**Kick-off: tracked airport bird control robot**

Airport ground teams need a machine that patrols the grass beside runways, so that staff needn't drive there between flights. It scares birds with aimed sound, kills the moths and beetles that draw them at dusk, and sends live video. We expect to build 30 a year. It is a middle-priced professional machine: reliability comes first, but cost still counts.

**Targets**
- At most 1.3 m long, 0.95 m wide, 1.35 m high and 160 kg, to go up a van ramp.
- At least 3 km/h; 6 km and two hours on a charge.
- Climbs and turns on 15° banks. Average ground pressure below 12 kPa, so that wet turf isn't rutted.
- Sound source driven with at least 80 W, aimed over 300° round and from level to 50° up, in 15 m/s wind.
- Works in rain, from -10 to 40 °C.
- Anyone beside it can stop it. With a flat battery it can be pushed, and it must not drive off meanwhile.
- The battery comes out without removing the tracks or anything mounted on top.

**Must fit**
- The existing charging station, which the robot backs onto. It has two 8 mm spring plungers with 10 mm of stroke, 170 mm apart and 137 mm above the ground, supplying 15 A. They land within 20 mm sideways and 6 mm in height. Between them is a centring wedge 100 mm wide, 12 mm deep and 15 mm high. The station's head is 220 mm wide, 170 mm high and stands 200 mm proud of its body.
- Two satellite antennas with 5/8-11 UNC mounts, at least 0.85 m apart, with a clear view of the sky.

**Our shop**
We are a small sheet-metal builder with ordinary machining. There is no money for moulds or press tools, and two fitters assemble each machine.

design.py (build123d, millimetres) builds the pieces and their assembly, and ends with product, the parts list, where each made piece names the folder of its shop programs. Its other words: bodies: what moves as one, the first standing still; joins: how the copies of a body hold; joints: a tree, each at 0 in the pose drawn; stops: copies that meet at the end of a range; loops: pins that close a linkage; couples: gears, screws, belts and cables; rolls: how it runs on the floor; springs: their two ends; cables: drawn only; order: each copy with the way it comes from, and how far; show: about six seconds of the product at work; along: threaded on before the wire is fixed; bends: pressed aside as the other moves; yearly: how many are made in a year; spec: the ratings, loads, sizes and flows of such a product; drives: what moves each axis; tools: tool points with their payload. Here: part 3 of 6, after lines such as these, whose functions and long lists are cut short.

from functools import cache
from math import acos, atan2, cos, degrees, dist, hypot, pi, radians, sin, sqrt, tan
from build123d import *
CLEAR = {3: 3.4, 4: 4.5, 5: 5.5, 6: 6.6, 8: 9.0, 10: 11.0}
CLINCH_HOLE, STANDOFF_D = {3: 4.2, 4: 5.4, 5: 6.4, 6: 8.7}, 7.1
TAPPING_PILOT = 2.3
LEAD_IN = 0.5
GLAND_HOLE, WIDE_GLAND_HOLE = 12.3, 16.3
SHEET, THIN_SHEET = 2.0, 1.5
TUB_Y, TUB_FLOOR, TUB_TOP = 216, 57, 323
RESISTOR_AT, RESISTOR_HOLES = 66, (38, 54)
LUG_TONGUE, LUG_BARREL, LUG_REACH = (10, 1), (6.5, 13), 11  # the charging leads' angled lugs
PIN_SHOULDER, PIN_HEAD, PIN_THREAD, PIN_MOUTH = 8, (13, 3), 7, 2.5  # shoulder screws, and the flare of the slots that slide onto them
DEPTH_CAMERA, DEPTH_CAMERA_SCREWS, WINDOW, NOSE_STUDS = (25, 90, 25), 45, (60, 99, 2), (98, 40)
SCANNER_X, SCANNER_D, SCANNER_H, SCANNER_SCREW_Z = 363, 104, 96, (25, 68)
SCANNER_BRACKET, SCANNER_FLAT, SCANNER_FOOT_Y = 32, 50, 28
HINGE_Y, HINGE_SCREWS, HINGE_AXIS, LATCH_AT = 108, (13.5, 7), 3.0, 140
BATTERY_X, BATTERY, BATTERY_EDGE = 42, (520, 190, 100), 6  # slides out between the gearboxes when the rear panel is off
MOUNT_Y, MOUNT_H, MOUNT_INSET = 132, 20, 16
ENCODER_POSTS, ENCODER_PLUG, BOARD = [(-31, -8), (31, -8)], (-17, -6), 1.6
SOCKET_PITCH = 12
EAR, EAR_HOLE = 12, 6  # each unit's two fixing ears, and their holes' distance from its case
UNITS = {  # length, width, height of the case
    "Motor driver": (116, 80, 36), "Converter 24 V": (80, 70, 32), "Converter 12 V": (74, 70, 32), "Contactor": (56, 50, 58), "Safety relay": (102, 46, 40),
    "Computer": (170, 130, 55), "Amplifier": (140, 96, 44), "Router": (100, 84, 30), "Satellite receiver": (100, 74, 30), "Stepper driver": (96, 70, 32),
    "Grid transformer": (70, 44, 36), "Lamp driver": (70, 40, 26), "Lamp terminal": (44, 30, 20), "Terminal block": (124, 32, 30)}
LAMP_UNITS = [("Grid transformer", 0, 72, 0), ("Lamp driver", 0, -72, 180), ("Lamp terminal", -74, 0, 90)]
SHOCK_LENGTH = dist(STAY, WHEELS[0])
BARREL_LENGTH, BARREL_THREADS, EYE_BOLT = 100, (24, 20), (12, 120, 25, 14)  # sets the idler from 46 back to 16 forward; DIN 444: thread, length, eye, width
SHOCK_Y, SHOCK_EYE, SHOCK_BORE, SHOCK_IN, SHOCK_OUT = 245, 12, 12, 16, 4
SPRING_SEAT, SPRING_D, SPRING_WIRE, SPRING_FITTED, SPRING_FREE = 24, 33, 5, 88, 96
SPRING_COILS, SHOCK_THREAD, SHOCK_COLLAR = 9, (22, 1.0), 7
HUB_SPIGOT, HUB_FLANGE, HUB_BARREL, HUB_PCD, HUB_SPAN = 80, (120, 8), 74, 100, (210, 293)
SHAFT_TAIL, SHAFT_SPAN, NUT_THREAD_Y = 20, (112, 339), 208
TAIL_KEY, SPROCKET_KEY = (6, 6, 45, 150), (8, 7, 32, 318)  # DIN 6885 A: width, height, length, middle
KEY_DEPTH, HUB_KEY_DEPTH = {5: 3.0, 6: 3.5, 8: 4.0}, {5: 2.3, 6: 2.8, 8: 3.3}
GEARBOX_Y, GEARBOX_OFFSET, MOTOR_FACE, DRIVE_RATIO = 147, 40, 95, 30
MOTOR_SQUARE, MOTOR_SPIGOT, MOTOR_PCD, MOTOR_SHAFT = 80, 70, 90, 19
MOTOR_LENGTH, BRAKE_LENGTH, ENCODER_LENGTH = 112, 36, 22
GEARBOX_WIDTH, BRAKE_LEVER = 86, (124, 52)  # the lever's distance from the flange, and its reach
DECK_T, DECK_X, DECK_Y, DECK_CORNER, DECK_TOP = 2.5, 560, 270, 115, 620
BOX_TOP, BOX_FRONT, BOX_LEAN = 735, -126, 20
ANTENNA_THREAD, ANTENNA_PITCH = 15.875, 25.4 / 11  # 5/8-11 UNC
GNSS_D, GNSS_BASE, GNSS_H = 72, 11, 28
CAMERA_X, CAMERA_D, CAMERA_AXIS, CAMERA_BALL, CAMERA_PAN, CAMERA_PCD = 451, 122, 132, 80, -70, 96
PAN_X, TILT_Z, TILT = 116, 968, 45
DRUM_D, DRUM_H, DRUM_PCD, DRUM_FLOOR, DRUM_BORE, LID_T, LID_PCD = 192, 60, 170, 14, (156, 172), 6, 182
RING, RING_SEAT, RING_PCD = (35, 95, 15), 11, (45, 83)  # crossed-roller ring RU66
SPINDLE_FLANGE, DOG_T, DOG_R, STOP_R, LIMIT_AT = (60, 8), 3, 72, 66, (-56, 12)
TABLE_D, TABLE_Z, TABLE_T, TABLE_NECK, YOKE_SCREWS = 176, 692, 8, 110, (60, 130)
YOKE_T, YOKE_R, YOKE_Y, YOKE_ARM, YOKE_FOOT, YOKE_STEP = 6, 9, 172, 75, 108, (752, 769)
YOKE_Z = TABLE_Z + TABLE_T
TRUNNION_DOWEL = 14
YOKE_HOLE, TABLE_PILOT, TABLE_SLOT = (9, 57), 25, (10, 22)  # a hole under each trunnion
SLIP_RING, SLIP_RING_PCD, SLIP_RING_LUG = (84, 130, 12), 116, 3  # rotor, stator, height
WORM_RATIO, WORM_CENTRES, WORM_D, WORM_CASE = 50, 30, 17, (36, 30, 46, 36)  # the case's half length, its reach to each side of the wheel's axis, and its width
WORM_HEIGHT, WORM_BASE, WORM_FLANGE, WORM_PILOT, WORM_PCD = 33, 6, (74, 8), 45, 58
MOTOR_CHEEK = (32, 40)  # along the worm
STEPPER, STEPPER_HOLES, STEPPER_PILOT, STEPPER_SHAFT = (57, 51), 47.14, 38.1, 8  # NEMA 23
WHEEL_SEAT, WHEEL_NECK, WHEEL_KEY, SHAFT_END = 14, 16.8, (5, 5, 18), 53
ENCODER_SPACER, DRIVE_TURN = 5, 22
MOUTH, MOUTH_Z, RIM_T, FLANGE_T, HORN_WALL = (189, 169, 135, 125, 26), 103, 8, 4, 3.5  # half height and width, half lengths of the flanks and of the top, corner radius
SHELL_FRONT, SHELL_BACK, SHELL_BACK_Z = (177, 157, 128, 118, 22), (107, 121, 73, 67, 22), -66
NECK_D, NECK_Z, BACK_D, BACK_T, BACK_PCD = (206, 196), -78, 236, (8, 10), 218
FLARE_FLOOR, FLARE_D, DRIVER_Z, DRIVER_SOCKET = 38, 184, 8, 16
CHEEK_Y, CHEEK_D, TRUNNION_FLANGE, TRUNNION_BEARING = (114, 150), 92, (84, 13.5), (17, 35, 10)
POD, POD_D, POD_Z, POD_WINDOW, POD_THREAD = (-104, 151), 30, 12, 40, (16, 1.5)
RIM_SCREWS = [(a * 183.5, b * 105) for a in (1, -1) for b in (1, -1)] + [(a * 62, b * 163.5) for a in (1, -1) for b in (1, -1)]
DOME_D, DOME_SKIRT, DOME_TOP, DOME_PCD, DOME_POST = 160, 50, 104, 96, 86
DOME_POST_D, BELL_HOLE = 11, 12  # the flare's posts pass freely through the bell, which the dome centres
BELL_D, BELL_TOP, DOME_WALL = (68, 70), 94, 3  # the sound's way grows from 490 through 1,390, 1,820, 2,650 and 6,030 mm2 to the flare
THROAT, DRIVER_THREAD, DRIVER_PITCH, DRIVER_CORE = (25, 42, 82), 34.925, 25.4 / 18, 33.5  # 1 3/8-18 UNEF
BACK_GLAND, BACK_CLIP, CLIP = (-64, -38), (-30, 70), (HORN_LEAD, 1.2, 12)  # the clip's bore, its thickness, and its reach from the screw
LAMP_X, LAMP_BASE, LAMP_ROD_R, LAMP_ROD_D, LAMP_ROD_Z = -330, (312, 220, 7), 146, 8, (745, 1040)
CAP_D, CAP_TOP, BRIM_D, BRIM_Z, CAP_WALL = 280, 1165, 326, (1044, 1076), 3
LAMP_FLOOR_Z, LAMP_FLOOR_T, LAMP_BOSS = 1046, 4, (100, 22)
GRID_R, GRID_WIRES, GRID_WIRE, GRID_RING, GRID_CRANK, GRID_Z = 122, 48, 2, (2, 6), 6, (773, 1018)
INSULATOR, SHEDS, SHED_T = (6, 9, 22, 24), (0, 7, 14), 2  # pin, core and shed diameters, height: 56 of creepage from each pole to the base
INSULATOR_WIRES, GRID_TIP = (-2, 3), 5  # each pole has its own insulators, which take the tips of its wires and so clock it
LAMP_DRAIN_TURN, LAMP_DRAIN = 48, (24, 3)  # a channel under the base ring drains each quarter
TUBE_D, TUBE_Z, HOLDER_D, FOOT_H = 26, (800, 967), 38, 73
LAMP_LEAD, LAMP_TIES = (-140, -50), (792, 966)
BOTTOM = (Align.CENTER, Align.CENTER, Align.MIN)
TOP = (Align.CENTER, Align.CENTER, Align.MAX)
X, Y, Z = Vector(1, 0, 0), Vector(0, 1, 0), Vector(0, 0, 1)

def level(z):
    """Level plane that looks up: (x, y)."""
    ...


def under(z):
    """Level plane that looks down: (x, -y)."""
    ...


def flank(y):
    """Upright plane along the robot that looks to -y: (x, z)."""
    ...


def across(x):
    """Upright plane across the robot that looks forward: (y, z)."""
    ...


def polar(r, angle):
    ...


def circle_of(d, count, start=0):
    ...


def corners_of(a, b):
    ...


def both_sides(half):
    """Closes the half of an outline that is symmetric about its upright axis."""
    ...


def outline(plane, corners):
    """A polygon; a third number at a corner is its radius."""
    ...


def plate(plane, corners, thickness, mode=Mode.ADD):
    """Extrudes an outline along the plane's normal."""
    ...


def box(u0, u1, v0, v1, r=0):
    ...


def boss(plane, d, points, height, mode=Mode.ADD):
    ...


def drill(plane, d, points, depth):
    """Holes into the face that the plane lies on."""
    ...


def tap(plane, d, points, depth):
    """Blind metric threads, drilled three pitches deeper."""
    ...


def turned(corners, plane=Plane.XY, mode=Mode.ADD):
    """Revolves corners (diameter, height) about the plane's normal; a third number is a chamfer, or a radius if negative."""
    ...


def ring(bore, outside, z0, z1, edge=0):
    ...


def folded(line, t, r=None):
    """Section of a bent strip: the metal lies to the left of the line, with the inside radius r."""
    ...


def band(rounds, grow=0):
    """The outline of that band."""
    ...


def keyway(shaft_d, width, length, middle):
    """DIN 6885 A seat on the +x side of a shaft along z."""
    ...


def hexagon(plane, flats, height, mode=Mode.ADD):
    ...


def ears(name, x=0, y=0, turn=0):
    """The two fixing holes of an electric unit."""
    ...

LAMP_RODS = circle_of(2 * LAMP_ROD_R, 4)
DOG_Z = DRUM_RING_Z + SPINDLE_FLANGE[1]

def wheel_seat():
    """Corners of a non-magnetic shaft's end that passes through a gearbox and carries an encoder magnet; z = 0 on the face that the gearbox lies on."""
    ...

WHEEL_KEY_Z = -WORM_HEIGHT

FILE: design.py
@cache
def make_turntable():
    foot, low, top, hub = DOG_Z + DOG_T, TABLE_Z - DECK_TOP, YOKE_Z - DECK_TOP, SPINDLE_FLANGE[0]
    with BuildPart() as part:
        turned([(16, low), (20, low), (20, foot, LEAD_IN), (hub, foot, 1), (hub, DRUM_H + 7), (TABLE_NECK, DRUM_H + 7, LEAD_IN), (TABLE_NECK, low), (TABLE_D, low, LEAD_IN), (TABLE_D, top, 1),
                (TABLE_PILOT - 0.1, top), (TABLE_PILOT - 0.1, top + YOKE_T, LEAD_IN), (16, top + YOKE_T)])  # M16x1.5 for the gland
        plate(level(foot), box(0, hub / 2, -TABLE_SLOT[0] / 2, TABLE_SLOT[0] / 2), TABLE_SLOT[1], Mode.SUBTRACT)  # passes the slip ring's lead
        drill(level(top), CLEAR[4], circle_of(RING_PCD[0], 8, 22.5), top - foot)
        drill(level(top), 8, circle_of(RING_PCD[0], 8, 22.5), top - foot - 25)
        drill(level(top), 6, corners_of(*YOKE_SCREWS), TABLE_T)
    return part.part


@cache
def make_yoke():
    outer, top, arm, foot = YOKE_Y + YOKE_T, TILT_Z + YOKE_ARM / 2, YOKE_ARM / 2, YOKE_FOOT / 2
    with BuildPart() as part:
        plate(across(-foot), folded([(-outer, top), (-outer, YOKE_Z), (outer, YOKE_Z), (outer, top)], YOKE_T, YOKE_R), YOKE_FOOT)
        plate(flank(outer), both_sides([(foot, YOKE_Z), (foot, YOKE_STEP[0], 3), (arm, YOKE_STEP[1], 3), (arm, top, arm - 0.5)]), 2 * outer, Mode.INTERSECT)
        drill(flank(-outer), CLEAR[10], [(0, TILT_Z)], 2 * outer)
        drill(flank(-outer), 5, [(0, TILT_Z - TRUNNION_DOWEL)], 2 * outer)
        drill(level(YOKE_Z + YOKE_T), CLEAR[6], corners_of(*YOKE_SCREWS), YOKE_T)
        drill(flank(-outer), YOKE_HOLE[0], [(0, TILT_Z - YOKE_HOLE[1])], 2 * outer)
        drill(level(YOKE_Z + YOKE_T), TABLE_PILOT + 0.2, [(0, 0)], YOKE_T)
    return part.part


@cache
def make_trunnion_cap():
    with BuildPart() as part:
        turned([(10.5, 0), (50, 0, LEAD_IN), (50, 6, 2), (10.5, 6, LEAD_IN)])
    return part.part


ENCODER_OUTLINE = both_sides([(33, -13), (36, -10), (36, 1), (22, 1), (14, 9)])


@cache
def make_encoder_board():
    with BuildPart() as part:
        plate(Plane.XY, ENCODER_OUTLINE, BOARD)
        drill(level(BOARD), 3.2, ENCODER_POSTS, BOARD)
    return part.part


# ================================================================ horn: z along its axis toward the mouth, x down the mouth, origin on the tilt axis
def octagon(z, size, less=0):
    height, width, side, top, r = size
    ease = less * tan(pi / 8)
    quarter = [(height - less, top - ease, r - less), (side - ease, width - less, r - less)]
    return outline(level(z), both_sides([(x, -y, c) for x, y, c in quarter[::-1]] + quarter))


def nearly_round(r):
    return r, r, r * tan(pi / 8), r * tan(pi / 8), 0.9 * r


@cache
def make_horn_shell():
    front, back, (wide, narrow) = MOUTH_Z - RIM_T - FLANGE_T, SHELL_BACK_Z + HORN_WALL, NECK_D
    inside = [a + (b - a) * HORN_WALL / (front - SHELL_BACK_Z) for a, b in zip(SHELL_BACK, SHELL_FRONT)]
    with BuildPart() as part:
        loft([octagon(SHELL_BACK_Z, SHELL_BACK), octagon(front, SHELL_FRONT)], ruled=True)
        extrude(octagon(front, MOUTH), FLANGE_T, Z)
        for s in (1, -1):
            turned([(0, POD_Z), (POD_D, POD_Z, -2), (POD_D, front), (0, front)], Plane((POD[0], s * POD[1], 0), X, Z))
        loft([octagon(back, inside, HORN_WALL), octagon(front, SHELL_FRONT, HORN_WALL)], ruled=True, mode=Mode.SUBTRACT)
        extrude(octagon(front, SHELL_FRONT, HORN_WALL), FLANGE_T, Z, mode=Mode.SUBTRACT)
        turned([(0, NECK_Z - BACK_T[0]), (BACK_D, NECK_Z - BACK_T[0]), (BACK_D, NECK_Z, -2), (narrow, NECK_Z), (wide, SHELL_BACK_Z), (0, SHELL_BACK_Z)])
        turned([(0, NECK_Z - BACK_T[0]), (narrow - 9, NECK_Z - BACK_T[0]), (narrow - 9, NECK_Z), (wide - 9, SHELL_BACK_Z), (wide - 9, back), (0, back)], mode=Mode.SUBTRACT)
        for s in (1, -1):
            cheek = Plane((0, s * CHEEK_Y[1], 0), X, Y * s)
            plate(cheek, box(-CHEEK_D / 2, CHEEK_D / 2, -CHEEK_D / 2 + 3, CHEEK_D / 2 - 3, 16), CHEEK_Y[0] - CHEEK_Y[1])
            drill(cheek, WORM_PILOT + 0.4, [(0, 0)], CHEEK_Y[1] - CHEEK_Y[0])
            drill(cheek, CLEAR[5], circle_of(WORM_PCD, 4, 45 - s * DRIVE_TURN), CHEEK_Y[1] - CHEEK_Y[0])
            pod = Plane((POD[0], s * POD[1], POD_Z), X, -Z)
            boss(pod, POD_D - 8, [(0, 0)], -12)
            drill(pod, POD_THREAD[0] - POD_THREAD[1], [(0, 0)], 12)  # printed at the core size, for the tap
            drill(pod.offset(-12), 18, [(0, 0)], 36)
            drill(Plane((POD[0], s * POD[1], POD_WINDOW), Z, (POD[0], s * POD[1], 0)), 17, [(0, 0)], 24)
        drill(level(front + FLANGE_T), CLEAR[3], RIM_SCREWS, FLANGE_T)
        drill(level(NECK_Z), TAPPING_PILOT, circle_of(BACK_PCD, 6), BACK_T[0])
    return part.part


@cache
def make_horn_flare():
    rim, floor, r = MOUTH_Z - RIM_T, FLARE_FLOOR - HORN_WALL, FLARE_D / 2
    mouth = (SHELL_FRONT[0] - 8, SHELL_FRONT[1] - 8, SHELL_FRONT[2] - 4, SHELL_FRONT[3] - 4, SHELL_FRONT[4])
    waist = (121, 114, 72, 66, 62)
    (throat, bell, top) = THROAT
    with BuildPart() as part:
        loft([octagon(floor, nearly_round(r), -2), octagon(66, waist, -5), octagon(rim, mouth, -3)])
        extrude(octagon(rim, MOUTH), RIM_T, Z)
        fillet(part.faces().sort_by(Axis.Z)[-1].edges(), 2.5)
        loft([octagon(FLARE_FLOOR, nearly_round(r), 1), octagon(68, waist), octagon(MOUTH_Z, mouth, -6)], mode=Mode.SUBTRACT)
        turned([(0, DRIVER_Z), (DRIVER_THREAD + 14, DRIVER_Z), (DRIVER_THREAD + 14, floor), (throat + 8, FLARE_FLOOR + 1), (bell + 6, top), (0, top)])
        boss(level(floor + 1), DOME_POST_D, circle_of(DOME_PCD, 4), DOME_POST - floor - 1)
        turned([(0, DRIVER_Z), (DRIVER_CORE, DRIVER_Z), (DRIVER_CORE, DRIVER_Z + DRIVER_SOCKET), (throat, DRIVER_Z + DRIVER_SOCKET), (throat, FLARE_FLOOR), (bell, top), (0, top)], mode=Mode.SUBTRACT)
        drill(level(DOME_POST), TAPPING_PILOT, circle_of(DOME_PCD, 4), 12)
        drill(under(rim), TAPPING_PILOT, RIM_SCREWS, RIM_T - 1.5)
    return part.part


@cache
def make_horn_dome():
    r, wall, shoulder = DOME_D / 2, DOME_WALL, DOME_SKIRT + 8
    with BuildPart() as part:
        with BuildSketch(Plane.XZ):
            with BuildLine():
                EllipticalCenterArc((0, shoulder), r, DOME_TOP - shoulder, arc_size=90)
                EllipticalCenterArc((0, shoulder), r - wall, DOME_TOP - shoulder - wall, arc_size=90)
                Polyline((r, shoulder), (r, DOME_SKIRT), (r - wall, DOME_SKIRT), (r - wall, shoulder))
                Line((0, DOME_TOP), (0, DOME_TOP - wall))
            make_face()
        revolve(axis=Axis.Z)
        boss(level(DOME_POST), DOME_POST_D, circle_of(DOME_PCD, 4), 6)
        drill(level(DOME_TOP), 7, circle_of(DOME_PCD, 4), DOME_TOP - DOME_POST - 7)
        drill(level(DOME_TOP), CLEAR[3], circle_of(DOME_PCD, 4), DOME_TOP - DOME_POST)
    return part.part


@cache
def make_horn_bell():  # inside the dome: turns the sound back round the throat tube, and leads it out over the flare's floor
    (top, foot), w, brim = BELL_D, 2, DOME_D - 2 * DOME_WALL - 0.2
    with BuildPart() as part:
        turned([(0, THROAT[2] + 2), (3, THROAT[2] + 2), (30, BELL_TOP), (top, BELL_TOP, -10), (foot, DOME_SKIRT, -6), (brim, DOME_SKIRT), (brim, DOME_SKIRT + 7, LEAD_IN), (brim - 2 * w, DOME_SKIRT + 7),
                (brim - 2 * w, DOME_SKIRT + w), (foot + 2 * w, DOME_SKIRT + w, w - 6), (top + 2 * w, BELL_TOP + w, -10 - w), (0, BELL_TOP + w)])
        drill(level(DOME_SKIRT + w), BELL_HOLE, circle_of(DOME_PCD, 4), w)
    return part.part


@cache
def make_horn_back():
    face, end, hollow = NECK_Z - BACK_T[0], NECK_Z - sum(BACK_T), NECK_D[1] - 9
    with BuildPart() as part:
        turned([(0, end), (BACK_D, end, -4), (BACK_D, face), (hollow - 0.6, face), (hollow - 0.6, face + 3, LEAD_IN), (hollow - 7, face + 3), (hollow - 7, end + 4), (0, end + 4)])
        drill(level(face), CLEAR[3], circle_of(BACK_PCD, 6), BACK_T[1])
        drill(under(end), 6.5, circle_of(BACK_PCD, 6), 4)
        drill(level(end + 4), GLAND_HOLE, [BACK_GLAND], 4)
        boss(level(end + 4), 9, [BACK_CLIP], 7)
        drill(level(end + 9), TAPPING_PILOT, [BACK_CLIP], 9)
    return part.part


# The tilt bearings' pieces have z pointing outboard, from the inner face of the shell's cheek.
CHEEK_T = CHEEK_Y[1] - CHEEK_Y[0]
TRUNNION_SEAT = CHEEK_T - 4  # inner face of the bearing
TRUNNION_END = YOKE_Y - CHEEK_Y[0]


@cache
def make_trunnion_housing():
    (d, t), seat = TRUNNION_FLANGE, TRUNNION_BEARING[1]
    with BuildPart() as part:
        turned([(seat - 5, -5), (WORM_PILOT - 0.06, -5, LEAD_IN), (WORM_PILOT - 0.06, CHEEK_T), (d, CHEEK_T, LEAD_IN), (d, CHEEK_T + t, 2), (seat, CHEEK_T + t, 1), (seat, TRUNNION_SEAT), (seat - 5, TRUNNION_SEAT)])
        drill(level(CHEEK_T + t), CLEAR[5], circle_of(WORM_PCD, 4, 45), t)
        drill(level(CHEEK_T + t), 9.5, circle_of(WORM_PCD, 4, 45), 5)
    return part.part


def trunnion(inner):
    d, shoulder = TRUNNION_BEARING[0], TRUNNION_SEAT + TRUNNION_BEARING[2]
    turned([*inner, (d, shoulder), (22, shoulder, 1), (22, TRUNNION_END - 6), (40, TRUNNION_END - 6, LEAD_IN), (40, TRUNNION_END, 1.5), (0, TRUNNION_END)])  # the chamfer spreads the yoke's arms
    tap(level(TRUNNION_END), 10, [(0, 0)], 15)
    drill(level(TRUNNION_END), 5, [polar(TRUNNION_DOWEL, 0)], 6)


@cache
def make_drive_trunnion():
    with BuildPart() as part:
        trunnion([*wheel_seat(), (WHEEL_NECK, TRUNNION_SEAT - 2), (TRUNNION_BEARING[0], TRUNNION_SEAT - 1)])
        keyway(WHEEL_SEAT, WHEEL_KEY[0], WHEEL_KEY[2], WHEEL_KEY_Z)
    return part.part


@cache
def make_plain_trunnion():
    with BuildPart() as part:
        trunnion([(0, TRUNNION_SEAT - 3), (TRUNNION_BEARING[0], TRUNNION_SEAT - 3, 1)])
    return part.part


@cache
def make_trunnion_ring():
    with BuildPart() as part:
        boss(Plane.XY, WORM_PCD + 16, [(0, 0)], -WORM_BASE)
        drill(Plane.XY, WORM_PILOT + 0.4, [(0, 0)], WORM_BASE)
        drill(Plane.XY, 5, circle_of(WORM_PCD, 4, 45), WORM_BASE)
    return part.part


# ================================================================ lamp, about its own axis
GRID_ENDS = (GRID_Z[0] - GRID_RING[1] / 2, GRID_Z[1] + GRID_RING[1] / 2)
INSULATORS = [p for s, n in zip((1, -1), INSULATOR_WIRES) for p in circle_of(2 * (GRID_R + s * GRID_CRANK), 4, 45 + n * 360 / GRID_WIRES)]
INSULATOR_Z = (GRID_ENDS[0] - INSULATOR[3], GRID_ENDS[1] + INSULATOR[3])


@cache
def make_lamp_base():
    (outside, inside, t), foot = LAMP_BASE, level(BOX_TOP)
    with BuildPart() as part:
        turned([(inside, BOX_TOP), (outside, BOX_TOP), (outside, BOX_TOP + t, -3), (inside, BOX_TOP + t, -2)])
        plate(foot, box(-inside / 2 - 5, inside / 2 + 5, -9, 9), t - 2)
        plate(foot, box(-9, 9, -inside / 2 - 5, inside / 2 + 5), t - 2)
        boss(foot, 50, [(0, 0)], t)
        boss(foot, 16, LAMP_RODS, 24)
        boss(foot, 16, INSULATORS, INSULATOR_Z[0] - BOX_TOP)
        drill(level(BOX_TOP + 24), LAMP_ROD_D + 0.4, LAMP_RODS, BOX_TOP + 24 - LAMP_ROD_Z[0])
        drill(level(LAMP_ROD_Z[0]), CLEAR[5], LAMP_RODS, LAMP_ROD_Z[0] - BOX_TOP)
        drill(level(INSULATOR_Z[0]), INSULATOR[0] + 0.3, INSULATORS, INSULATOR_Z[0] - BOX_TOP)
        for way in circle_of(2, 4, LAMP_DRAIN_TURN):
            plate(Plane(foot.origin, way, Z), box(inside / 2 - 2, outside, -LAMP_DRAIN[0] / 2, LAMP_DRAIN[0] / 2), LAMP_DRAIN[1], Mode.SUBTRACT)
        drill(level(BOX_TOP + t), CLEAR[3], [(-7, 0), (7, 0)], t)
        drill(under(BOX_TOP), 7, [(-7, 0), (7, 0)], 3)
    return part.part


@cache
def make_tube_foot():
    foot, d = BOX_TOP + LAMP_BASE[2], TUBE_D + 7
    with BuildPart() as part:
        turned([(0, foot), (d, foot), (d, foot + FOOT_H, 1), (TUBE_D + 0.8, foot + FOOT_H, 1), (TUBE_D + 0.8, foot + 14), (0, foot + 14)])
        plate(level(foot + FOOT_H), box(-d, d, -9, 9), -32, Mode.SUBTRACT)
        drill(under(foot), TAPPING_PILOT, [(-7, 0), (7, 0)], 10)
    return part.part


@cache
def make_lamp_rod():
    with BuildPart() as part:
        boss(level(LAMP_ROD_Z[0]), LAMP_ROD_D, [(0, 0)], LAMP_ROD_Z[1] - LAMP_ROD_Z[0])
        tap(under(LAMP_ROD_Z[0]), 5, [(0, 0)], 10)
        tap(level(LAMP_ROD_Z[1]), 5, [(0, 0)], 12)
    return part.part


GRID_BEND = 4
GRID_PATH = [(GRID_CRANK, GRID_ENDS[0] - GRID_TIP), (GRID_CRANK, GRID_Z[0] + 7), (0, GRID_Z[0] + 7 + 2 * GRID_CRANK), (0, GRID_Z[1] - 7 - 2 * GRID_CRANK), (GRID_CRANK, GRID_Z[1] - 7), (GRID_CRANK, GRID_ENDS[1] + GRID_TIP)]
GRID_RING_R = [GRID_R + s * (GRID_CRANK + (GRID_WIRE + GRID_RING[0]) / 2) for s in (1, -1)]
GRID_LEADS = [polar(r, 80) for r in GRID_RING_R]


@cache
def make_grid_wire():
    with BuildPart() as part:
        with BuildLine(Plane.XZ) as path:
            FilletPolyline(*GRID_PATH, radius=GRID_BEND)
        with BuildSketch(Plane((GRID_PATH[0][0], 0, GRID_PATH[0][1]), X, Z)):
            Circle(GRID_WIRE / 2)
        sweep(path=path.line)
    return part.part


def grid_ring(r):
    with BuildPart() as part:
        turned(ring(2 * r - GRID_RING[0], 2 * r + GRID_RING[0], -GRID_RING[1] / 2, GRID_RING[1] / 2))
    return part.part


@cache
def make_outer_grid_ring():
    return grid_ring(GRID_RING_R[0])


@cache
def make_inner_grid_ring():
    return grid_ring(GRID_RING_R[1])


@cache
def make_grid_insulator():
    pin, core, shed, height = INSULATOR
    sheds = [corner for z in SHEDS for corner in ((core, z), (shed, z), (shed, z + SHED_T), (core, z + SHED_T))]
    with BuildPart() as part:
        turned([(0, -8), (pin, -8, LEAD_IN), (pin, 0), *sheds[1:], (core, height, 0.3), (0, height)])
        drill(level(height), GRID_WIRE + 0.5, [(0, 0)], GRID_TIP + 1)
    return part.part


@cache
def make_lamp_floor():
    top, rim, (hub, drop), inside = LAMP_FLOOR_Z + LAMP_FLOOR_T, BRIM_D - 2 * CAP_WALL - 0.8, LAMP_BOSS, CAP_TOP - CAP_WALL
    low, ledge = LAMP_FLOOR_Z - drop, BRIM_Z[1] - CAP_WALL
    with BuildPart() as part:
        turned([(0, low), (hub - 8, low, -4), (hub, LAMP_FLOOR_Z), (rim, LAMP_FLOOR_Z), (rim, ledge, 1), (rim - 6, ledge), (rim - 6, top), (hub - 7, top), (hub - 15, low + LAMP_FLOOR_T), (0, low + LAMP_FLOOR_T)])
        plate(flank(4), both_sides([(34, low + 1), (34, top + 8), (9, top + 45), (9, inside)]), 8)  # pillar for the cap's screw
        boss(level(inside), 16, [(0, 0)], -30)
        plate(flank(4), both_sides([(24, low + LAMP_FLOOR_T), (24, top), (2, top + 28)]), 8, Mode.SUBTRACT)
        boss(level(LAMP_FLOOR_Z), 16, LAMP_RODS, -16)
        boss(level(INSULATOR_Z[1]), 16, INSULATORS, 12)
        unit_screws = [p for unit in LAMP_UNITS for p in ears(*unit)]
        boss(level(top), 9, unit_screws, 8)
        drill(level(top + 8), TAPPING_PILOT, unit_screws, 10)
        drill(under(LAMP_FLOOR_Z - 16), LAMP_ROD_D + 0.4, LAMP_RODS, LAMP_ROD_Z[1] - LAMP_FLOOR_Z + 16)
        drill(level(top), CLEAR[5], LAMP_RODS, top - LAMP_ROD_Z[1])
        drill(level(INSULATOR_Z[1] + 10), INSULATOR[0] + 0.3, INSULATORS, 10)
        drill(level(low + LAMP_FLOOR_T), 10.4, [(0, 0)], LAMP_FLOOR_T)
        drill(level(inside), 6, [(0, 0)], 9)
        drill(level(inside), 5, [(0, 0)], 14)
        drill(level(top), 7, [LAMP_LEAD], LAMP_FLOOR_T)
        drill(level(top), 4, GRID_LEADS, LAMP_FLOOR_T)
    return part.part


@cache
def make_lamp_cap():
    (low, step), w = BRIM_Z, CAP_WALL
    with BuildPart() as part:
        turned([(CLEAR[5], CAP_TOP), (CAP_D, CAP_TOP, -5), (CAP_D + 2, step, -2), (BRIM_D, step, -3), (BRIM_D, low, -1), (BRIM_D - 2 * w, low, LEAD_IN), (BRIM_D - 2 * w, step - w), (CAP_D + 2 - 2 * w, step - w, -4),
                (CAP_D - 2 * w, CAP_TOP - w, -2), (CLEAR[5], CAP_TOP - w)])
    return part.part


# ================================================================ bought pieces, modelled simply
CAP_HEAD = {3: (5.5, 3, 2.5), 4: (7, 4, 3), 5: (8.5, 5, 4), 6: (10, 6, 5), 8: (13, 8, 6), 10: (16, 10, 8)}  # ISO 4762: across, high, key
BUTTON_HEAD = {3: (5.7, 1.65, 2), 4: (7.6, 2.2, 2.5), 5: (9.5, 2.75, 3), 6: (10.5, 3.3, 4), 8: (14, 4.4, 5)}  # ISO 7380
CLINCH_BODY = {3: (6.3, 1.5), 4: (7.9, 2), 5: (8.7, 2), 6: (11, 4)}
WASHERS = {6: (6.4, 12, 1.6), 8: (8.4, 16, 1.6), 10: (10.5, 20, 2)}  # ISO 7089
WIDE_WASHER, SPRING_WASHER = (5.3, 15, 1.2), (5.3, 11, 1.2)  # M5: DIN 9021, and DIN 6796 pressed flat
BEARINGS = {"6003": (17, 22.8, 35, 10), "6004": (20, 27, 42, 12), "6206": (30, 40, 62, 16)}  # bore, inner ring, outside, width


@cache
def make_cap_screw(d, length):
    head, height, key = CAP_HEAD[d]
    with BuildPart() as part:
        turned([(0, -length), (d, -length, min(0.6, 0.12 * d)), (d, 0), (head, 0), (head, height, d / 10), (0, height)])
        hexagon(level(height), key, -0.55 * height, Mode.SUBTRACT)
    return part.part


@cache
def make_button_screw(d, length):
    head, height, key = BUTTON_HEAD[d]
    with BuildPart() as part:
        turned([(0, -length), (d, -length, min(0.6, 0.12 * d)), (d, 0), (head, 0), (head, 0.15 * height), (0.75 * head, height, -0.6 * height), (0, height)])
        hexagon(level(height), key, -0.6 * height, Mode.SUBTRACT)
    return part.part


@cache
def make_tapping_screw(length):
    with BuildPart() as part:
        turned([(0, -length), (0.6, -length), (2.9, 2.3 - length), (2.9, 0), (5.5, 0), (5.5, 2.4, -1.1), (0, 2.4)])
        plate(level(2.4), box(-1.4, 1.4, -0.35, 0.35), -1.2, Mode.SUBTRACT)
        plate(level(2.4), box(-0.35, 0.35, -1.4, 1.4), -1.2, Mode.SUBTRACT)
    return part.part


@cache
def make_nut(d, flats, height):
    with BuildPart() as part:
        hexagon(Plane.XY, flats, height)
        drill(level(height), d, [(0, 0)], height)
    return part.part


@cache
def make_clinch_nut(d):
    body, height = CLINCH_BODY[d]
    with BuildPart() as part:
        turned([(d, -0.9), (CLINCH_HOLE[d], -0.9), (CLINCH_HOLE[d], 0), (body, 0), (body, height), (d, height)])
    return part.part


@cache
def make_ring(bore, outside, height, base=0):
    """Washers, bearing rings, seals, inserts and standoffs."""
    with BuildPart() as part:
        turned(ring(bore, outside, base, base + height))
    return part.part


@cache
def make_pin(d, length, base=0):
    with BuildPart() as part:
        turned([(0, base), (d, base, 0.3), (d, base + length, 0.3), (0, base + length)])
    return part.part


@cache
def make_key(width, height, length):
    """DIN 6885 A, standing on z = 0 along x."""
    with BuildPart() as part:
        with BuildSketch():
            SlotOverall(length, width)
        extrude(amount=height)
    return part.part


@cache
def make_o_ring():
    with BuildPart() as part:
        Torus(75 / 2 + 1.25, 1.25)
    return part.part


@cache
def make_latch_barrel():
    with BuildPart() as part:
        turned([(6.1, 4), (12, 4, LEAD_IN), (12, -SHEET), (16, -SHEET), (16, -3 * SHEET), (6.1, -3 * SHEET)])
    return part.part


def make_latch_cam():
    """Its ramps rise 1.6 in 5, and draw the hatch down onto its seal."""
    face = -3 * SHEET
    with BuildPart() as part:
        plate(across(-5), both_sides([(8, face - 3), (8, face - 1.6), (3, face)]), 22)
        boss(level(-3 * SHEET), 6, [(0, 0)], 3 * SHEET + 4)
        plate(level(4), box(-2.5, 2.5, -2.5, 2.5, 1), 6)
    return part.part


def make_grommet(bore, groove, lip, wall=SHEET):
    with BuildPart() as part:
        turned([(bore, 2), (lip, 2, -0.8), (lip, 0), (groove, 0), (groove, -wall), (lip, -wall), (groove - 0.6, -wall - 2), (bore, -wall - 2)])
    return part.part


@cache
def make_shoulder_screw(shoulder):
    head, height = PIN_HEAD
    with BuildPart() as part:
        turned([(0, -PIN_THREAD), (6, -PIN_THREAD, 0.6), (6, 0), (PIN_SHOULDER, 0), (PIN_SHOULDER, shoulder), (head, shoulder, 0.8), (head, shoulder + height, LEAD_IN), (0, shoulder + height)])
        hexagon(level(shoulder + height), 4, -2.5, Mode.SUBTRACT)
    return part.part


@cache
def make_set_screw(d, length):
    with BuildPart() as part:
        turned([(0, -length), (d, -length, 0.6), (d, 0), (0, 0)])
        hexagon(Plane.XY, d / 2, -1.2 * d, Mode.SUBTRACT)
    return part.part


@cache
def make_cable_lug():
    (width, t), (barrel, height) = LUG_TONGUE, LUG_BARREL
    with BuildPart() as part:
        extrude(band([(0, 0, width / 2), (0, LUG_REACH, barrel / 2 + 0.2)]), t, Z)
        boss(Plane.XY, barrel, [(0, LUG_REACH)], height)
        drill(level(t), 5.3, [(0, 0)], t)
    return part.part


def make_v_ring():
    hub, bore = SPINDLE_FLANGE[0], SPINDLE_FLANGE[0] - 2  # stretched onto its hub
    with BuildPart() as part:
        turned([(bore, 7), (hub + 10, 7), (hub + 10, 4), (hub + 4, 3), (hub + 14, 0.8), (hub + 13, 0), (hub, 2.5), (bore, 3)])
    return part.part


@cache
def make_gland(d):
    flats, height = {12: (15, 22), 16: (19, 25)}[d]
    with BuildPart() as part:
        turned([(d - 5.5, -8), (d, -8), (d, 5.5), (flats + 1.7, 5.5), (flats + 1.7, height, -3), (d - 5.5, height)])
        hexagon(Plane.XY, flats, 3.5)
        drill(level(height), d - 5.5, [(0, 0)], height + 8)
    return part.part


@cache
def make_shaft_nut():
    """KM6 lock nut with a nylon ring."""
    with BuildPart() as part:
        turned([(30, 0), (45, 0), (45, 7, 1), (30, 7)])
        with PolarLocations(22.5, 4):
            Box(4, 5, 7, align=BOTTOM, mode=Mode.SUBTRACT)
    return part.part


def damper_tube(*tail):
    end = SHOCK_LENGTH - 42
    turned([*tail, (SHOCK_THREAD[0], 40), (20, 41), (20, end, 1), (8.1, end), (8.1, 62 + SHOCK_OUT), (14.2, 62 + SHOCK_OUT), (14.2, 56 - SHOCK_IN), (0, 56 - SHOCK_IN)])


@cache
def make_shock_body():
    with BuildPart() as part:
        boss(flank(SHOCK_EYE / 2), 18, [(0, 0)], SHOCK_EYE)
        damper_tube((0, 7), (11, 7), (11, 12), (SHOCK_THREAD[0], 14, 0.7))
        drill(flank(-SHOCK_EYE / 2), SHOCK_BORE, [(0, 0)], SHOCK_EYE)
    return part.part


@cache
def make_damper_body():
    tail = SPRING_SEAT - BARREL_THREADS[1]
    with BuildPart() as part:
        damper_tube((0, tail), (SHOCK_THREAD[0], tail, 0.7))
    return part.part


@cache
def make_eye_bolt():
    d, length, eye, width = EYE_BOLT
    with BuildPart() as part:
        boss(flank(width / 2), eye, [(0, 0)], width)
        turned([(0, 0), (d, 0), (d, length, 1), (0, length)])
        drill(flank(-width / 2), SHOCK_BORE, [(0, 0)], width)
    return part.part


@cache
def make_shock_rod():
    seat = SPRING_SEAT + SPRING_FITTED
    with BuildPart() as part:
        boss(flank(SHOCK_EYE / 2), 18, [(0, SHOCK_LENGTH)], SHOCK_EYE)
        turned([(0, 56), (14, 56), (14, 62), (8, 62), (8, seat - 4), (22, seat - 4), (22, seat), (SPRING_D, seat), (SPRING_D, seat + 3), (11, seat + 6), (11, SHOCK_LENGTH - 7), (0, SHOCK_LENGTH - 7)])
        drill(flank(-SHOCK_EYE / 2), SHOCK_BORE, [(0, SHOCK_LENGTH)], SHOCK_EYE)
    return part.part


# Gearbox and motor: origin on the sprocket's axis in the middle of the gearbox, x forward
MOTOR_AXIS = Plane((MOTOR_FACE, 0, GEARBOX_OFFSET), Y, X)
GEARBOX_FACE = TUB_Y - SHEET - GEARBOX_Y


@cache
def make_gearbox_case(side):
    """Size 050 hypoid gearbox with an output flange 120, recess 80, 4 x M8 on 100."""
    output = Plane((0, 0, 0), X, Y * side)
    with BuildPart() as part:
        plate(flank(GEARBOX_WIDTH / 2), box(-50, 72, -58, 71, 12), GEARBOX_WIDTH)
        turned([(0, 35), (84, 35), (84, GEARBOX_FACE - 10), (HUB_FLANGE[0], GEARBOX_FACE - 10), (HUB_FLANGE[0], GEARBOX_FACE), (0, GEARBOX_FACE)], output)
        boss(MOTOR_AXIS, 58, [(0, 0)], -32)
        plate(MOTOR_AXIS, box(-MOTOR_SQUARE / 2, MOTOR_SQUARE / 2, -MOTOR_SQUARE / 2, MOTOR_SQUARE / 2, 5), -12)
        turned([(0, -GEARBOX_WIDTH / 2), (30.2, -GEARBOX_WIDTH / 2), (30.2, -9), (63, -9), (63, 9), (30.2, 9), (30.2, 40), (60, 40), (60, GEARBOX_FACE - 5), (HUB_SPIGOT, GEARBOX_FACE - 5), (HUB_SPIGOT, GEARBOX_FACE), (0, GEARBOX_FACE)], output, Mode.SUBTRACT)
        turned([(0, -120), (18.2, -120), (18.2, -42), (30.2, -42), (30.2, -6.9), (26, -6.9), (26, -4), (MOTOR_SPIGOT, -4), (MOTOR_SPIGOT, 0), (0, 0)], MOTOR_AXIS, Mode.SUBTRACT)
        drill(output.offset(GEARBOX_FACE), 8, circle_of(HUB_PCD, 4, 45), 10)
        drill(MOTOR_AXIS, 5, circle_of(MOTOR_PCD, 4, 45), 12)
    return part.part


@cache
def make_gearbox_wheel():
    with BuildPart() as part:
        turned([(SHAFT_TAIL, -39), (30, -39), (30, -8.9), (61.6, -8.9), (61.6, 8.9), (30, 8.9), (30, 39), (SHAFT_TAIL, 39)])
        plate(level(-39), box(0, SHAFT_TAIL / 2 + 2.8, -TAIL_KEY[0] / 2, TAIL_KEY[0] / 2), 78, Mode.SUBTRACT)
    return part.part


@cache
def make_gearbox_pinion():
    with BuildPart() as part:
        turned([(0, -119.9), (18, -119.9), (18, -41.9), (30, -41.9), (30, -7), (MOTOR_SHAFT, -7), (MOTOR_SHAFT, -37), (0, -37)])
        plate(level(-37), box(0, MOTOR_SHAFT / 2 + 2.8, -3, 3), 30, Mode.SUBTRACT)
    return part.part


@cache
def make_motor_stator():
    """80 square flange, spigot 70, 4 x 5.5 on 90; z runs from the flange to the tail."""
    with BuildPart() as part:
        turned([(0, -3), (MOTOR_SPIGOT - 0.04, -3, LEAD_IN), (MOTOR_SPIGOT - 0.04, 0), (78, 0), (78, MOTOR_LENGTH, 2), (0, MOTOR_LENGTH)])
        plate(Plane.XY, box(-MOTOR_SQUARE / 2, MOTOR_SQUARE / 2, -MOTOR_SQUARE / 2, MOTOR_SQUARE / 2, 5), 8)
        plate(level(80), box(-12, 12, 30, 50, 2), 24)  # power socket
        turned([(0, -3), (20.1, -3), (20.1, 16), (45, 16), (45, MOTOR_LENGTH - 16), (15.1, MOTOR_LENGTH - 16), (15.1, MOTOR_LENGTH), (0, MOTOR_LENGTH)], mode=Mode.SUBTRACT)
        drill(level(8), CLEAR[5], circle_of(MOTOR_PCD, 4, 45), 8)
    return part.part


@cache
def make_motor_rotor():
    end = MOTOR_LENGTH + BRAKE_LENGTH + 10
    with BuildPart() as part:
        turned([(0, -35), (MOTOR_SHAFT, -35, LEAD_IN), (MOTOR_SHAFT, -3), (20, -3), (20, 16.1), (44, 16.1), (44, MOTOR_LENGTH - 16.1), (15, MOTOR_LENGTH - 16.1), (15, end), (0, end)])
        plate(level(-33), box(0, MOTOR_SHAFT / 2 + 2.5, -3, 3), 25)  # its key
    return part.part


@cache
def make_motor_brake():
    with BuildPart() as part:
        turned(ring(15.1, 76, MOTOR_LENGTH, MOTOR_LENGTH + BRAKE_LENGTH, 1))
        plate(level(MOTOR_LENGTH + 10), box(-8, 8, 30, 46, 2), 16)
        plate(level(BRAKE_LEVER[0]), box(-6, 6, -BRAKE_LEVER[1], -30, 2), 6)  # hand release
    return part.part


@cache
def make_motor_encoder():
    start = MOTOR_LENGTH + BRAKE_LENGTH
    with BuildPart() as part:
        turned([(15.1, start), (62, start), (62, start + ENCODER_LENGTH, 3), (0, start + ENCODER_LENGTH), (0, start + 11), (15.1, start + 11)])
        plate(level(start + 3), box(-8, 8, 25, 40, 2), 14)
    return part.part


# Gearbox of pan and tilt: z = 0 on its flange, the wheel turns about z, the worm lies along x
WORM_AXIS = Plane((0, WORM_CENTRES, -WORM_HEIGHT), Y, X)


def head_wheel(bore, play=0):
    hub, rim, end, half = 22 + 2 * play, 2 * WORM_CENTRES - WORM_D - 0.1 + 4 * play, WORM_CASE[3] / 2, 6 + play
    return [(d, z - WORM_HEIGHT) for d, z in [(bore, -end), (hub, -end), (hub, -half), (rim, -half), (rim, half), (hub, half), (hub, end), (bore, end)]]


@cache
def make_head_gearbox():
    (length, low, high, width), (near, face), half, (d, t) = WORM_CASE, MOTOR_CHEEK, STEPPER[0] / 2, WORM_FLANGE
    back = -WORM_HEIGHT - width / 2
    with BuildPart() as part:
        plate(level(back), [(-length, -low, 28), (length, -low, 28), (length, high, 4), (-length, high, 4)], width)
        turned([(WHEEL_NECK + 6, back + width), (50, back + width), (50, -t), (d, -t), (d, 0), (WORM_PILOT, 0, LEAD_IN), (WORM_PILOT, -5.5), (WHEEL_NECK + 6, -5.5)])
        plate(WORM_AXIS.offset(near), box(-half, half, -half, half, 4), face - near)
        turned(head_wheel(0, 0.1), mode=Mode.SUBTRACT)
        turned([(0, -30.1), (WORM_D + 0.2, -30.1), (WORM_D + 0.2, 34.1), (10, 34.1), (10, face - 2), (STEPPER_PILOT + 0.05, face - 2), (STEPPER_PILOT + 0.05, face), (0, face)], WORM_AXIS, Mode.SUBTRACT)
        drill(Plane.XY, 5, circle_of(WORM_PCD, 4, 45), t)
        drill(level(back + 7), 3, ENCODER_POSTS, 7)
        drill(WORM_AXIS.offset(face), 4, corners_of(STEPPER_HOLES, STEPPER_HOLES), face - near)
    return part.part

@cache
def make_head_gearbox_wheel():
    width = WORM_CASE[3]
    with BuildPart() as part:
        turned(head_wheel(WHEEL_SEAT))
        plate(level(-WORM_HEIGHT - width / 2), box(0, WHEEL_SEAT / 2 + HUB_KEY_DEPTH[WHEEL_KEY[0]], -WHEEL_KEY[0] / 2, WHEEL_KEY[0] / 2), width, Mode.SUBTRACT)
    return part.part


@cache
def make_head_gearbox_worm():
    with BuildPart() as part:
        turned([(0, -30), (WORM_D, -30), (WORM_D, 34), (STEPPER_SHAFT, 34), (STEPPER_SHAFT, 18), (0, 18)])
        plate(level(18), box(STEPPER_SHAFT / 2 - 0.5, 5, -3, 3), 16)  # the bore's flat
    return part.part


@cache
def make_slip_ring_stator():
    rotor, outside, height = SLIP_RING
    with BuildPart() as part:
        turned([(rotor + 0.2, 0), (outside, 0, LEAD_IN), (outside, height), (rotor + 0.2, height), (rotor + 0.2, 8.1), (rotor + 16.2, 8.1), (rotor + 16.2, 3.9), (rotor + 0.2, 3.9)])
        drill(level(height), CLEAR[3], circle_of(SLIP_RING_PCD, 3), height)
    return part.part


@cache
def make_slip_ring_rotor():
    """A lug, from which the lead comes, lies in the turntable's slot and takes it round."""
    (rotor, _, height), bore, half = SLIP_RING, SPINDLE_FLANGE[0] + 0.2, TABLE_SLOT[0] / 2 - 0.1
    with BuildPart() as part:
        turned([(bore, 0), (rotor, 0), (rotor, 4), (rotor + 16, 4), (rotor + 16, 8), (rotor, 8), (rotor, height - 1), (bore, height - 1, LEAD_IN)])
        plate(across(SPINDLE_FLANGE[0] / 2 - SLIP_RING_LUG), both_sides([(half, 0), (half, height - 2, 1.5)]), SLIP_RING_LUG + 1)
    return part.part


@cache
def make_cable_clip():
    bore, t, reach = CLIP
    with BuildPart() as part:
        boss(across(-5), bore + 2 * t, [(-reach, bore / 2 + t)], 10)
        plate(Plane.XY, box(-5, 5, -reach - 1, 5), 2 * t)
        drill(across(5), bore, [(-reach, bore / 2 + t)], 10)
        drill(level(2 * t), CLEAR[3], [(0, 0)], 2 * t)
    return part.part


@cache
def make_cable_tie():
    """Round a lamp rod and the lead beside it."""
    rounds = [(0, 0, LAMP_ROD_D / 2), (-LAMP_ROD_D / 2 - 2.5, 0, 2.2)]
    with BuildPart() as part:
        extrude(band(rounds, 1) - band(rounds), 4, Z)
        plate(Plane.XY, box(-2.5, 2.5, -LAMP_ROD_D / 2 - 5, -LAMP_ROD_D / 2 - 0.2), 4)
    return part.part


@cache
def make_stepper_case():
    """NEMA 23; z runs from the flange to the tail."""
    side, length = STEPPER
    half, notch = side / 2, 19
    with BuildPart() as part:
        plate(Plane.XY, box(-half, half, -half, half, 4), 5)
        plate(level(5), both_sides([(notch, -half), (notch, -notch, 4), (half, -notch), (half, notch), (notch, notch, 4), (notch, half)]), length - 5)
        boss(Plane.XY, STEPPER_PILOT, [(0, 0)], -1.6)
        plate(level(length - 17), box(-half - 6, 1 - half, -8, 8), 10)  # socket
        turned([(0, -1.6), (8.1, -1.6), (8.1, 10), (31, 10), (31, length - 10), (0, length - 10)], mode=Mode.SUBTRACT)
        drill(level(5), CLEAR[4], corners_of(STEPPER_HOLES, STEPPER_HOLES), 5)
    return part.part


@cache
def make_stepper_rotor():
    with BuildPart() as part:
        turned([(0, -21), (STEPPER_SHAFT - 0.01, -21, LEAD_IN), (STEPPER_SHAFT - 0.01, 10.1), (30.6, 10.1), (30.6, STEPPER[1] - 10.1), (0, STEPPER[1] - 10.1)])
        plate(level(-21), box(STEPPER_SHAFT / 2 - 0.5, 5, -4, 4), 16, Mode.SUBTRACT)
    return part.part


@cache
def make_roller_ring_outer():
    with BuildPart() as part:
        turned([(68, 0), (RING[1], 0, LEAD_IN), (RING[1], RING[2], LEAD_IN), (68, RING[2]), (68, 11), (74, 7.5), (68, 4)])
        drill(level(RING[2]), CLEAR[4], circle_of(RING_PCD[1], 8, 22.5), RING[2])
    return part.part


@cache
def make_roller_ring_inner():
    with BuildPart() as part:
        turned([(RING[0], 0, LEAD_IN), (67.9, 0), (67.9, 4), (73.9, 7.5), (67.9, 11), (67.9, RING[2]), (RING[0], RING[2], LEAD_IN)])
        drill(level(RING[2]), 4, circle_of(RING_PCD[0], 8, 22.5), RING[2])
    return part.part


@cache
def make_panel_part(corners, flats=0):
    """A round unit with a threaded neck below z = 0: antennas, switches, sensors, lamps, buffers."""
    with BuildPart() as part:
        turned(list(corners))
        if flats:
            hexagon(Plane.XY, flats, 4)
    return part.part


def stem(d, length, *head):
    return (0, -length), (d, -length, 0.3), (d, 0), *head, (0, head[-1][1])


def sockets(name):
    return (UNITS[name][0] - 6) // SOCKET_PITCH


@cache
def make_unit(name):
    """A boxed electric unit with two fixing ears, cooling ribs, and a row of keyed plugs on top at the +y edge."""
    length, width, height = UNITS[name]
    reach = length / 2 + EAR
    with BuildPart() as part:
        plate(Plane.XY, box(-reach, reach, -width / 2 + 6, width / 2 - 6, 4), 2)
        plate(Plane.XY, box(-length / 2, length / 2, -width / 2, width / 2, 3), height - 6)
        with Locations((0, width / 2 - 9, height - 6)):
            with GridLocations(SOCKET_PITCH, 1, sockets(name), 1):
                Box(SOCKET_PITCH - 2, 14, 6, align=BOTTOM)
        if width > 60:
            with Locations((0, -9, height - 6)):
                with GridLocations(8, 1, int(length / 8) - 1, 1):
                    Box(2.5, width - 26, 5, align=BOTTOM)
        drill(level(2), CLEAR[4] if name not in [u[0] for u in LAMP_UNITS] else CLEAR[3], ears(name), 2)
    return part.part


@cache
def make_battery():
    length, width, height = BATTERY
    with BuildPart() as part:
        Box(length, width, height, align=BOTTOM)
        fillet(part.edges(), BATTERY_EDGE)
        for s in (1, -1):  # keyed sockets: charge and CAN on the left, discharge on the right
            plate(across(-length / 2), box(s * 44, s * 86, 32, 84, 4), -10)
    return part.part


@cache
def make_braking_resistor():
    with BuildPart() as part:
        plate(Plane.XY, box(-25, 25, -33, 33, 3), 5)
        plate(Plane.XY, box(-13, 13, -45, 45, 3), 22)
        drill(level(5), 5, corners_of(*RESISTOR_HOLES), 5)
    return part.part


@cache
def make_rubber_mount():
    with BuildPart() as part:
        turned([(0, -10), (6, -10, LEAD_IN), (6, 0), (20, 0), (20, 2), (17, MOUNT_H / 2), (20, MOUNT_H - 2), (20, MOUNT_H), (0, MOUNT_H)])
        drill(level(MOUNT_H), 6, [(0, 0)], 8.5)
    return part.part


@cache
def make_depth_camera():
    width, length, depth = DEPTH_CAMERA
    with BuildPart() as part:
        plate(Plane.XY, box(-width / 2, width / 2, -length / 2, length / 2, 10), depth)
        drill(level(depth), 3, [(0, s * DEPTH_CAMERA_SCREWS / 2) for s in (1, -1)], 5)
        drill(under(0), 9, [(0, y) for y in (-30, -14, 14, 30)], 1)
    return part.part


@cache
def make_scanner():
    foot, d = DECK_T + 4, SCANNER_D
    with BuildPart() as part:
        turned([(0, foot), (d, foot, 2), (d, 30), (d - 3, 31), (d - 3, 76), (d, 77), (d, SCANNER_H, -4), (0, SCANNER_H)])
        for s in (1, -1):
            plate(level(0), box(-d, d, s * SCANNER_FLAT, s * d), SCANNER_H, Mode.SUBTRACT)
            drill(Plane((0, s * SCANNER_FLAT, 0), Z, Y * s), 5, [(z, 0) for z in SCANNER_SCREW_Z], 8)
    return part.part


@cache
def make_hinge_leaf(way):
    """One half of a friction hinge about y; the leaf lies toward +x (way 1) or -x."""
    with BuildPart() as part:
        plate(level(-HINGE_AXIS), box(way * 3.2, way * 19, -13, 13, 1), 1.5)
        for y0, y1 in ([(-5.9, 5.9)] if way > 0 else [(-13, -6), (6, 13)]):
            boss(flank(y1), 2 * HINGE_AXIS - 0.2, [(0, 0)], y1 - y0)
            plate(flank(y1), box(0, way * 4, 0.1 - HINGE_AXIS, 1.5 - HINGE_AXIS), y1 - y0)
        boss(flank(12), 3, [(0, 0)], 24, Mode.SUBTRACT if way > 0 else Mode.ADD)
        drill(level(0), CLEAR[3], [(way * HINGE_SCREWS[0], s * HINGE_SCREWS[1]) for s in (1, -1)], HINGE_AXIS)
    return part.part


@cache
def make_block(length, width, height):
    with BuildPart() as part:
        Box(length, width, height, align=BOTTOM)
    return part.part


@cache
def make_marker_lamp():
    with BuildPart() as part:
        plate(Plane.XY, box(-19, 19, -7, 7, 4), 9)
        fillet(part.faces().sort_by(Axis.Z)[-1].edges(), 2)
        boss(Plane.XY, 12, [(0, 0)], -10)
    return part.part


@cache
def make_elbow_plug():
    with BuildPart() as part:
        turned([(0, -9), (16, -9), (16, 0), (20, 0), (20, 25, -2), (0, 25)])
        boss(Plane((0, 0, 15), Y, X), 15, [(0, 0)], 24)
    return part.part


@cache
def make_gnss_base():
    with BuildPart() as part:
        turned([(ANTENNA_THREAD, 0), (GNSS_D + 4, 0), (GNSS_D + 4, GNSS_BASE, 1), (30, GNSS_BASE), (30, 20), (0, 20), (0, 17), (ANTENNA_THREAD, 17)])
    return part.part


@cache
def make_gnss_dome():
    with BuildPart() as part:
        turned([(30, GNSS_BASE), (GNSS_D, GNSS_BASE), (GNSS_D - 2, GNSS_H - 2, -8), (0, GNSS_H), (0, 20), (30, 20)])
    return part.part


@cache
def make_camera_base():
    with BuildPart() as part:
        turned([(0, 0), (CAMERA_D + 4, 0), (CAMERA_D + 4, 12, 1), (70, 12), (70, 34), (80, 34), (80, 42), (0, 42)])
        drill(under(0), 5, circle_of(CAMERA_PCD, 4, 45), 9)
    return part.part


@cache
def make_camera_body():
    r, half = CAMERA_D / 2, CAMERA_BALL / 2 + 1
    neck = [(46, r - 1, r - 0.5), (62, r - 5, r - 0.5), (82, r - 9, r - 0.5), (102, r - 6.5, r - 0.5), (118, r - 2, r - 0.3)]  # height, half depth and half width
    crown = [(CAMERA_AXIS + rise, reach - 0.1, reach) for reach, rise in (polar(r, angle) for angle in (0, 18, 36, 54))]
    with BuildPart() as part:
        for z, depth, width in neck + crown:
            with BuildSketch(level(z)):
                Ellipse(width, depth, rotation=90)
        loft()
        turned([(0, 12.1), (CAMERA_D + 2, 12.1), (CAMERA_D + 2, 46, LEAD_IN), (0, 46)])
        plate(across(-CAMERA_D), [(-half, 64, 24), (half, 64, 24), (half, 2 * CAMERA_AXIS), (-half, 2 * CAMERA_AXIS)], 2 * CAMERA_D, Mode.SUBTRACT)
        turned([(0, 12), (70.1, 12), (70.1, 33.9), (80.1, 33.9), (80.1, 42.1), (0, 42.1)], mode=Mode.SUBTRACT)
        drill(flank(-half - 8), 20.1, [(0, CAMERA_AXIS)], 2 * half + 16)
    return part.part


CAMERA_EYES = [(0, 46, 53), (47, 22, 57.5), (-40, 16, 58)]  # elevation, diameter and distance of the lens, the lamp and the wide-angle lens


def camera_eye(elevation, reach):
    way = Vector(cos(radians(elevation)), 0, sin(radians(elevation)))
    return Plane(way * reach, Y, way)


@cache
def make_camera_ball():
    with BuildPart() as part:
        Sphere(CAMERA_D / 2 - 1, rotation=(90, 0, 0))
        Box(CAMERA_D, CAMERA_BALL, CAMERA_D, mode=Mode.INTERSECT)
        boss(flank(CAMERA_BALL / 2 + 8.9), 20, [(0, 0)], CAMERA_BALL + 17.8)
        for elevation, d, reach in CAMERA_EYES:
            boss(camera_eye(elevation, reach - 2), d, [(0, 0)], 12, Mode.SUBTRACT)
    return part.part


@cache
def make_camera_glass(d):
    with BuildPart() as part:
        Cylinder(d / 2, 2, align=TOP)
    return part.part


@cache
def make_bearing_ring(size, inner):
    bore, land, outside, width = BEARINGS[size]
    with BuildPart() as part:
        turned(ring(bore, land, 0, width, 0.3) if inner else [(land + 0.2, 0.3), (outside - 5, 0.3), (outside - 5, 0), (outside, 0, 0.3), (outside, width, 0.3), (outside - 5, width), (outside - 5, width - 0.3), (land + 0.2, width - 0.3)])
    return part.part


# ================================================================ where each copy stands, and the order in which it goes in
PLACES, BODIES, JOINS, JOINTS, LOOPS, STOPS, SPRINGS, COUPLES, BENDS = {}, {"hull": []}, [], [], [], [], [], [], []
HERE, SIDES = Location(), {1: "left", -1: "right"}


def xyz(v):
    return [round(c, 4) for c in Vector(v)]


def put(name, places, body="hull"):
    """Places copies of a piece on a body, and gives their names."""
    copies = []
    for place in places if isinstance(places, list) else [places]:
        PLACES.setdefault(name, []).append(place.location if isinstance(place, Plane) else place)
        copies.append(f"{name}-{len(PLACES[name])}")
    BODIES.setdefault(body, []).extend(copies)
    return copies


def on(plane, points, turn=0):
    return [plane.location * Location((*p, 0), (0, 0, turn)) for p in points]


def facing(point, way, along=None):
    return Plane(point, along, way) if along else Plane(point, z_dir=way)


def behind(plane, thickness):
    """The far face of a wall, with the same x; its y is reversed."""
    return Plane(plane.offset(-thickness).origin, plane.x_dir, -plane.z_dir)


def within(frame, plane):
    return Plane((frame.location if isinstance(frame, Plane) else frame) * plane.location)


def first(copies):
    return {"put": copies}


def step(copies, way, travel, **more):
    return {"put": copies, "from": xyz(way), "travel": travel, **more}


def routed(plain, *moves):
    """The same step with further moves on its way out."""
    return {"put": plain["put"], "path": [xyz(Vector(plain["from"]) * plain["travel"]), *map(xyz, moves)]}


def group(name, way, travel, *steps, then=()):
    last = step([f"@{name}"], way, travel)
    return [{"group": name, "steps": list(steps)}, routed(last, *then) if then else last]


def join(kind, copies, *others):
    JOINS.extend([copy, other, kind] for copy in copies for row in others for other in row)
    return copies


def screws(name, plane, points, body="hull"):
    """Screws whose heads bear on the plane."""
    return step(put(name, on(plane, points), body), plane.z_dir, float(name.rpartition("x")[2]) + 2)


def clinch(d, sheet, plane, points, thickness=SHEET, body="hull"):
    """Self-clinching nuts behind the face on which the plane lies."""
    far = behind(plane, thickness)
    return step(join("press", put(f"Clinch nut M{d}", on(far, [(u, -v) for u, v in points]), body), sheet), far.z_dir, 5)


def panel(name, d, plane, points, thickness, body="hull", turn=0, then=()):
    """Units that pass through a wall and are held by a nut behind it; then: further moves on the nut's way out."""
    far = behind(plane, thickness)
    unit, nut = step(put(name, on(plane, points, turn), body), plane.z_dir, 60), step(put(f"Panel nut M{d}", on(far, [(u, -v) for u, v in points]), body), far.z_dir, 14 if d < 22 else 24)
    return [unit, routed(nut, *then) if then else nut]


def units(table, plane, screw):
    places = [(name, put(name, on(plane, [(x, y)], turn))) for name, x, y, turn in table]
    return [step([copies[0] for _, copies in places], plane.z_dir, 70), screws(screw, plane.offset(2), [p for unit in table for p in ears(*unit)])]


def hinge(name, parent, point, axis, **more):
    JOINTS.append({"name": name, "type": "hinge", "on": parent, "moves": name, "at": xyz(point), "axis": xyz(axis), **more})


def bearing(size, plane, shaft, housing):
    """The two rings of a ball bearing; shaft and housing: (copies, body)."""
    inner, outer = put(f"Bearing {size} inner", plane, shaft[1]), put(f"Bearing {size} outer", plane, housing[1])
    return join("press", inner, shaft[0]) + join("press", outer, housing[0])


def outboard(s, point, y=0):
    return Plane((point[0], s * y, point[1]), X, Y * s)


def inboard(s, point, y):
    return Plane((point[0], s * y, point[1]), X, -Y * s)
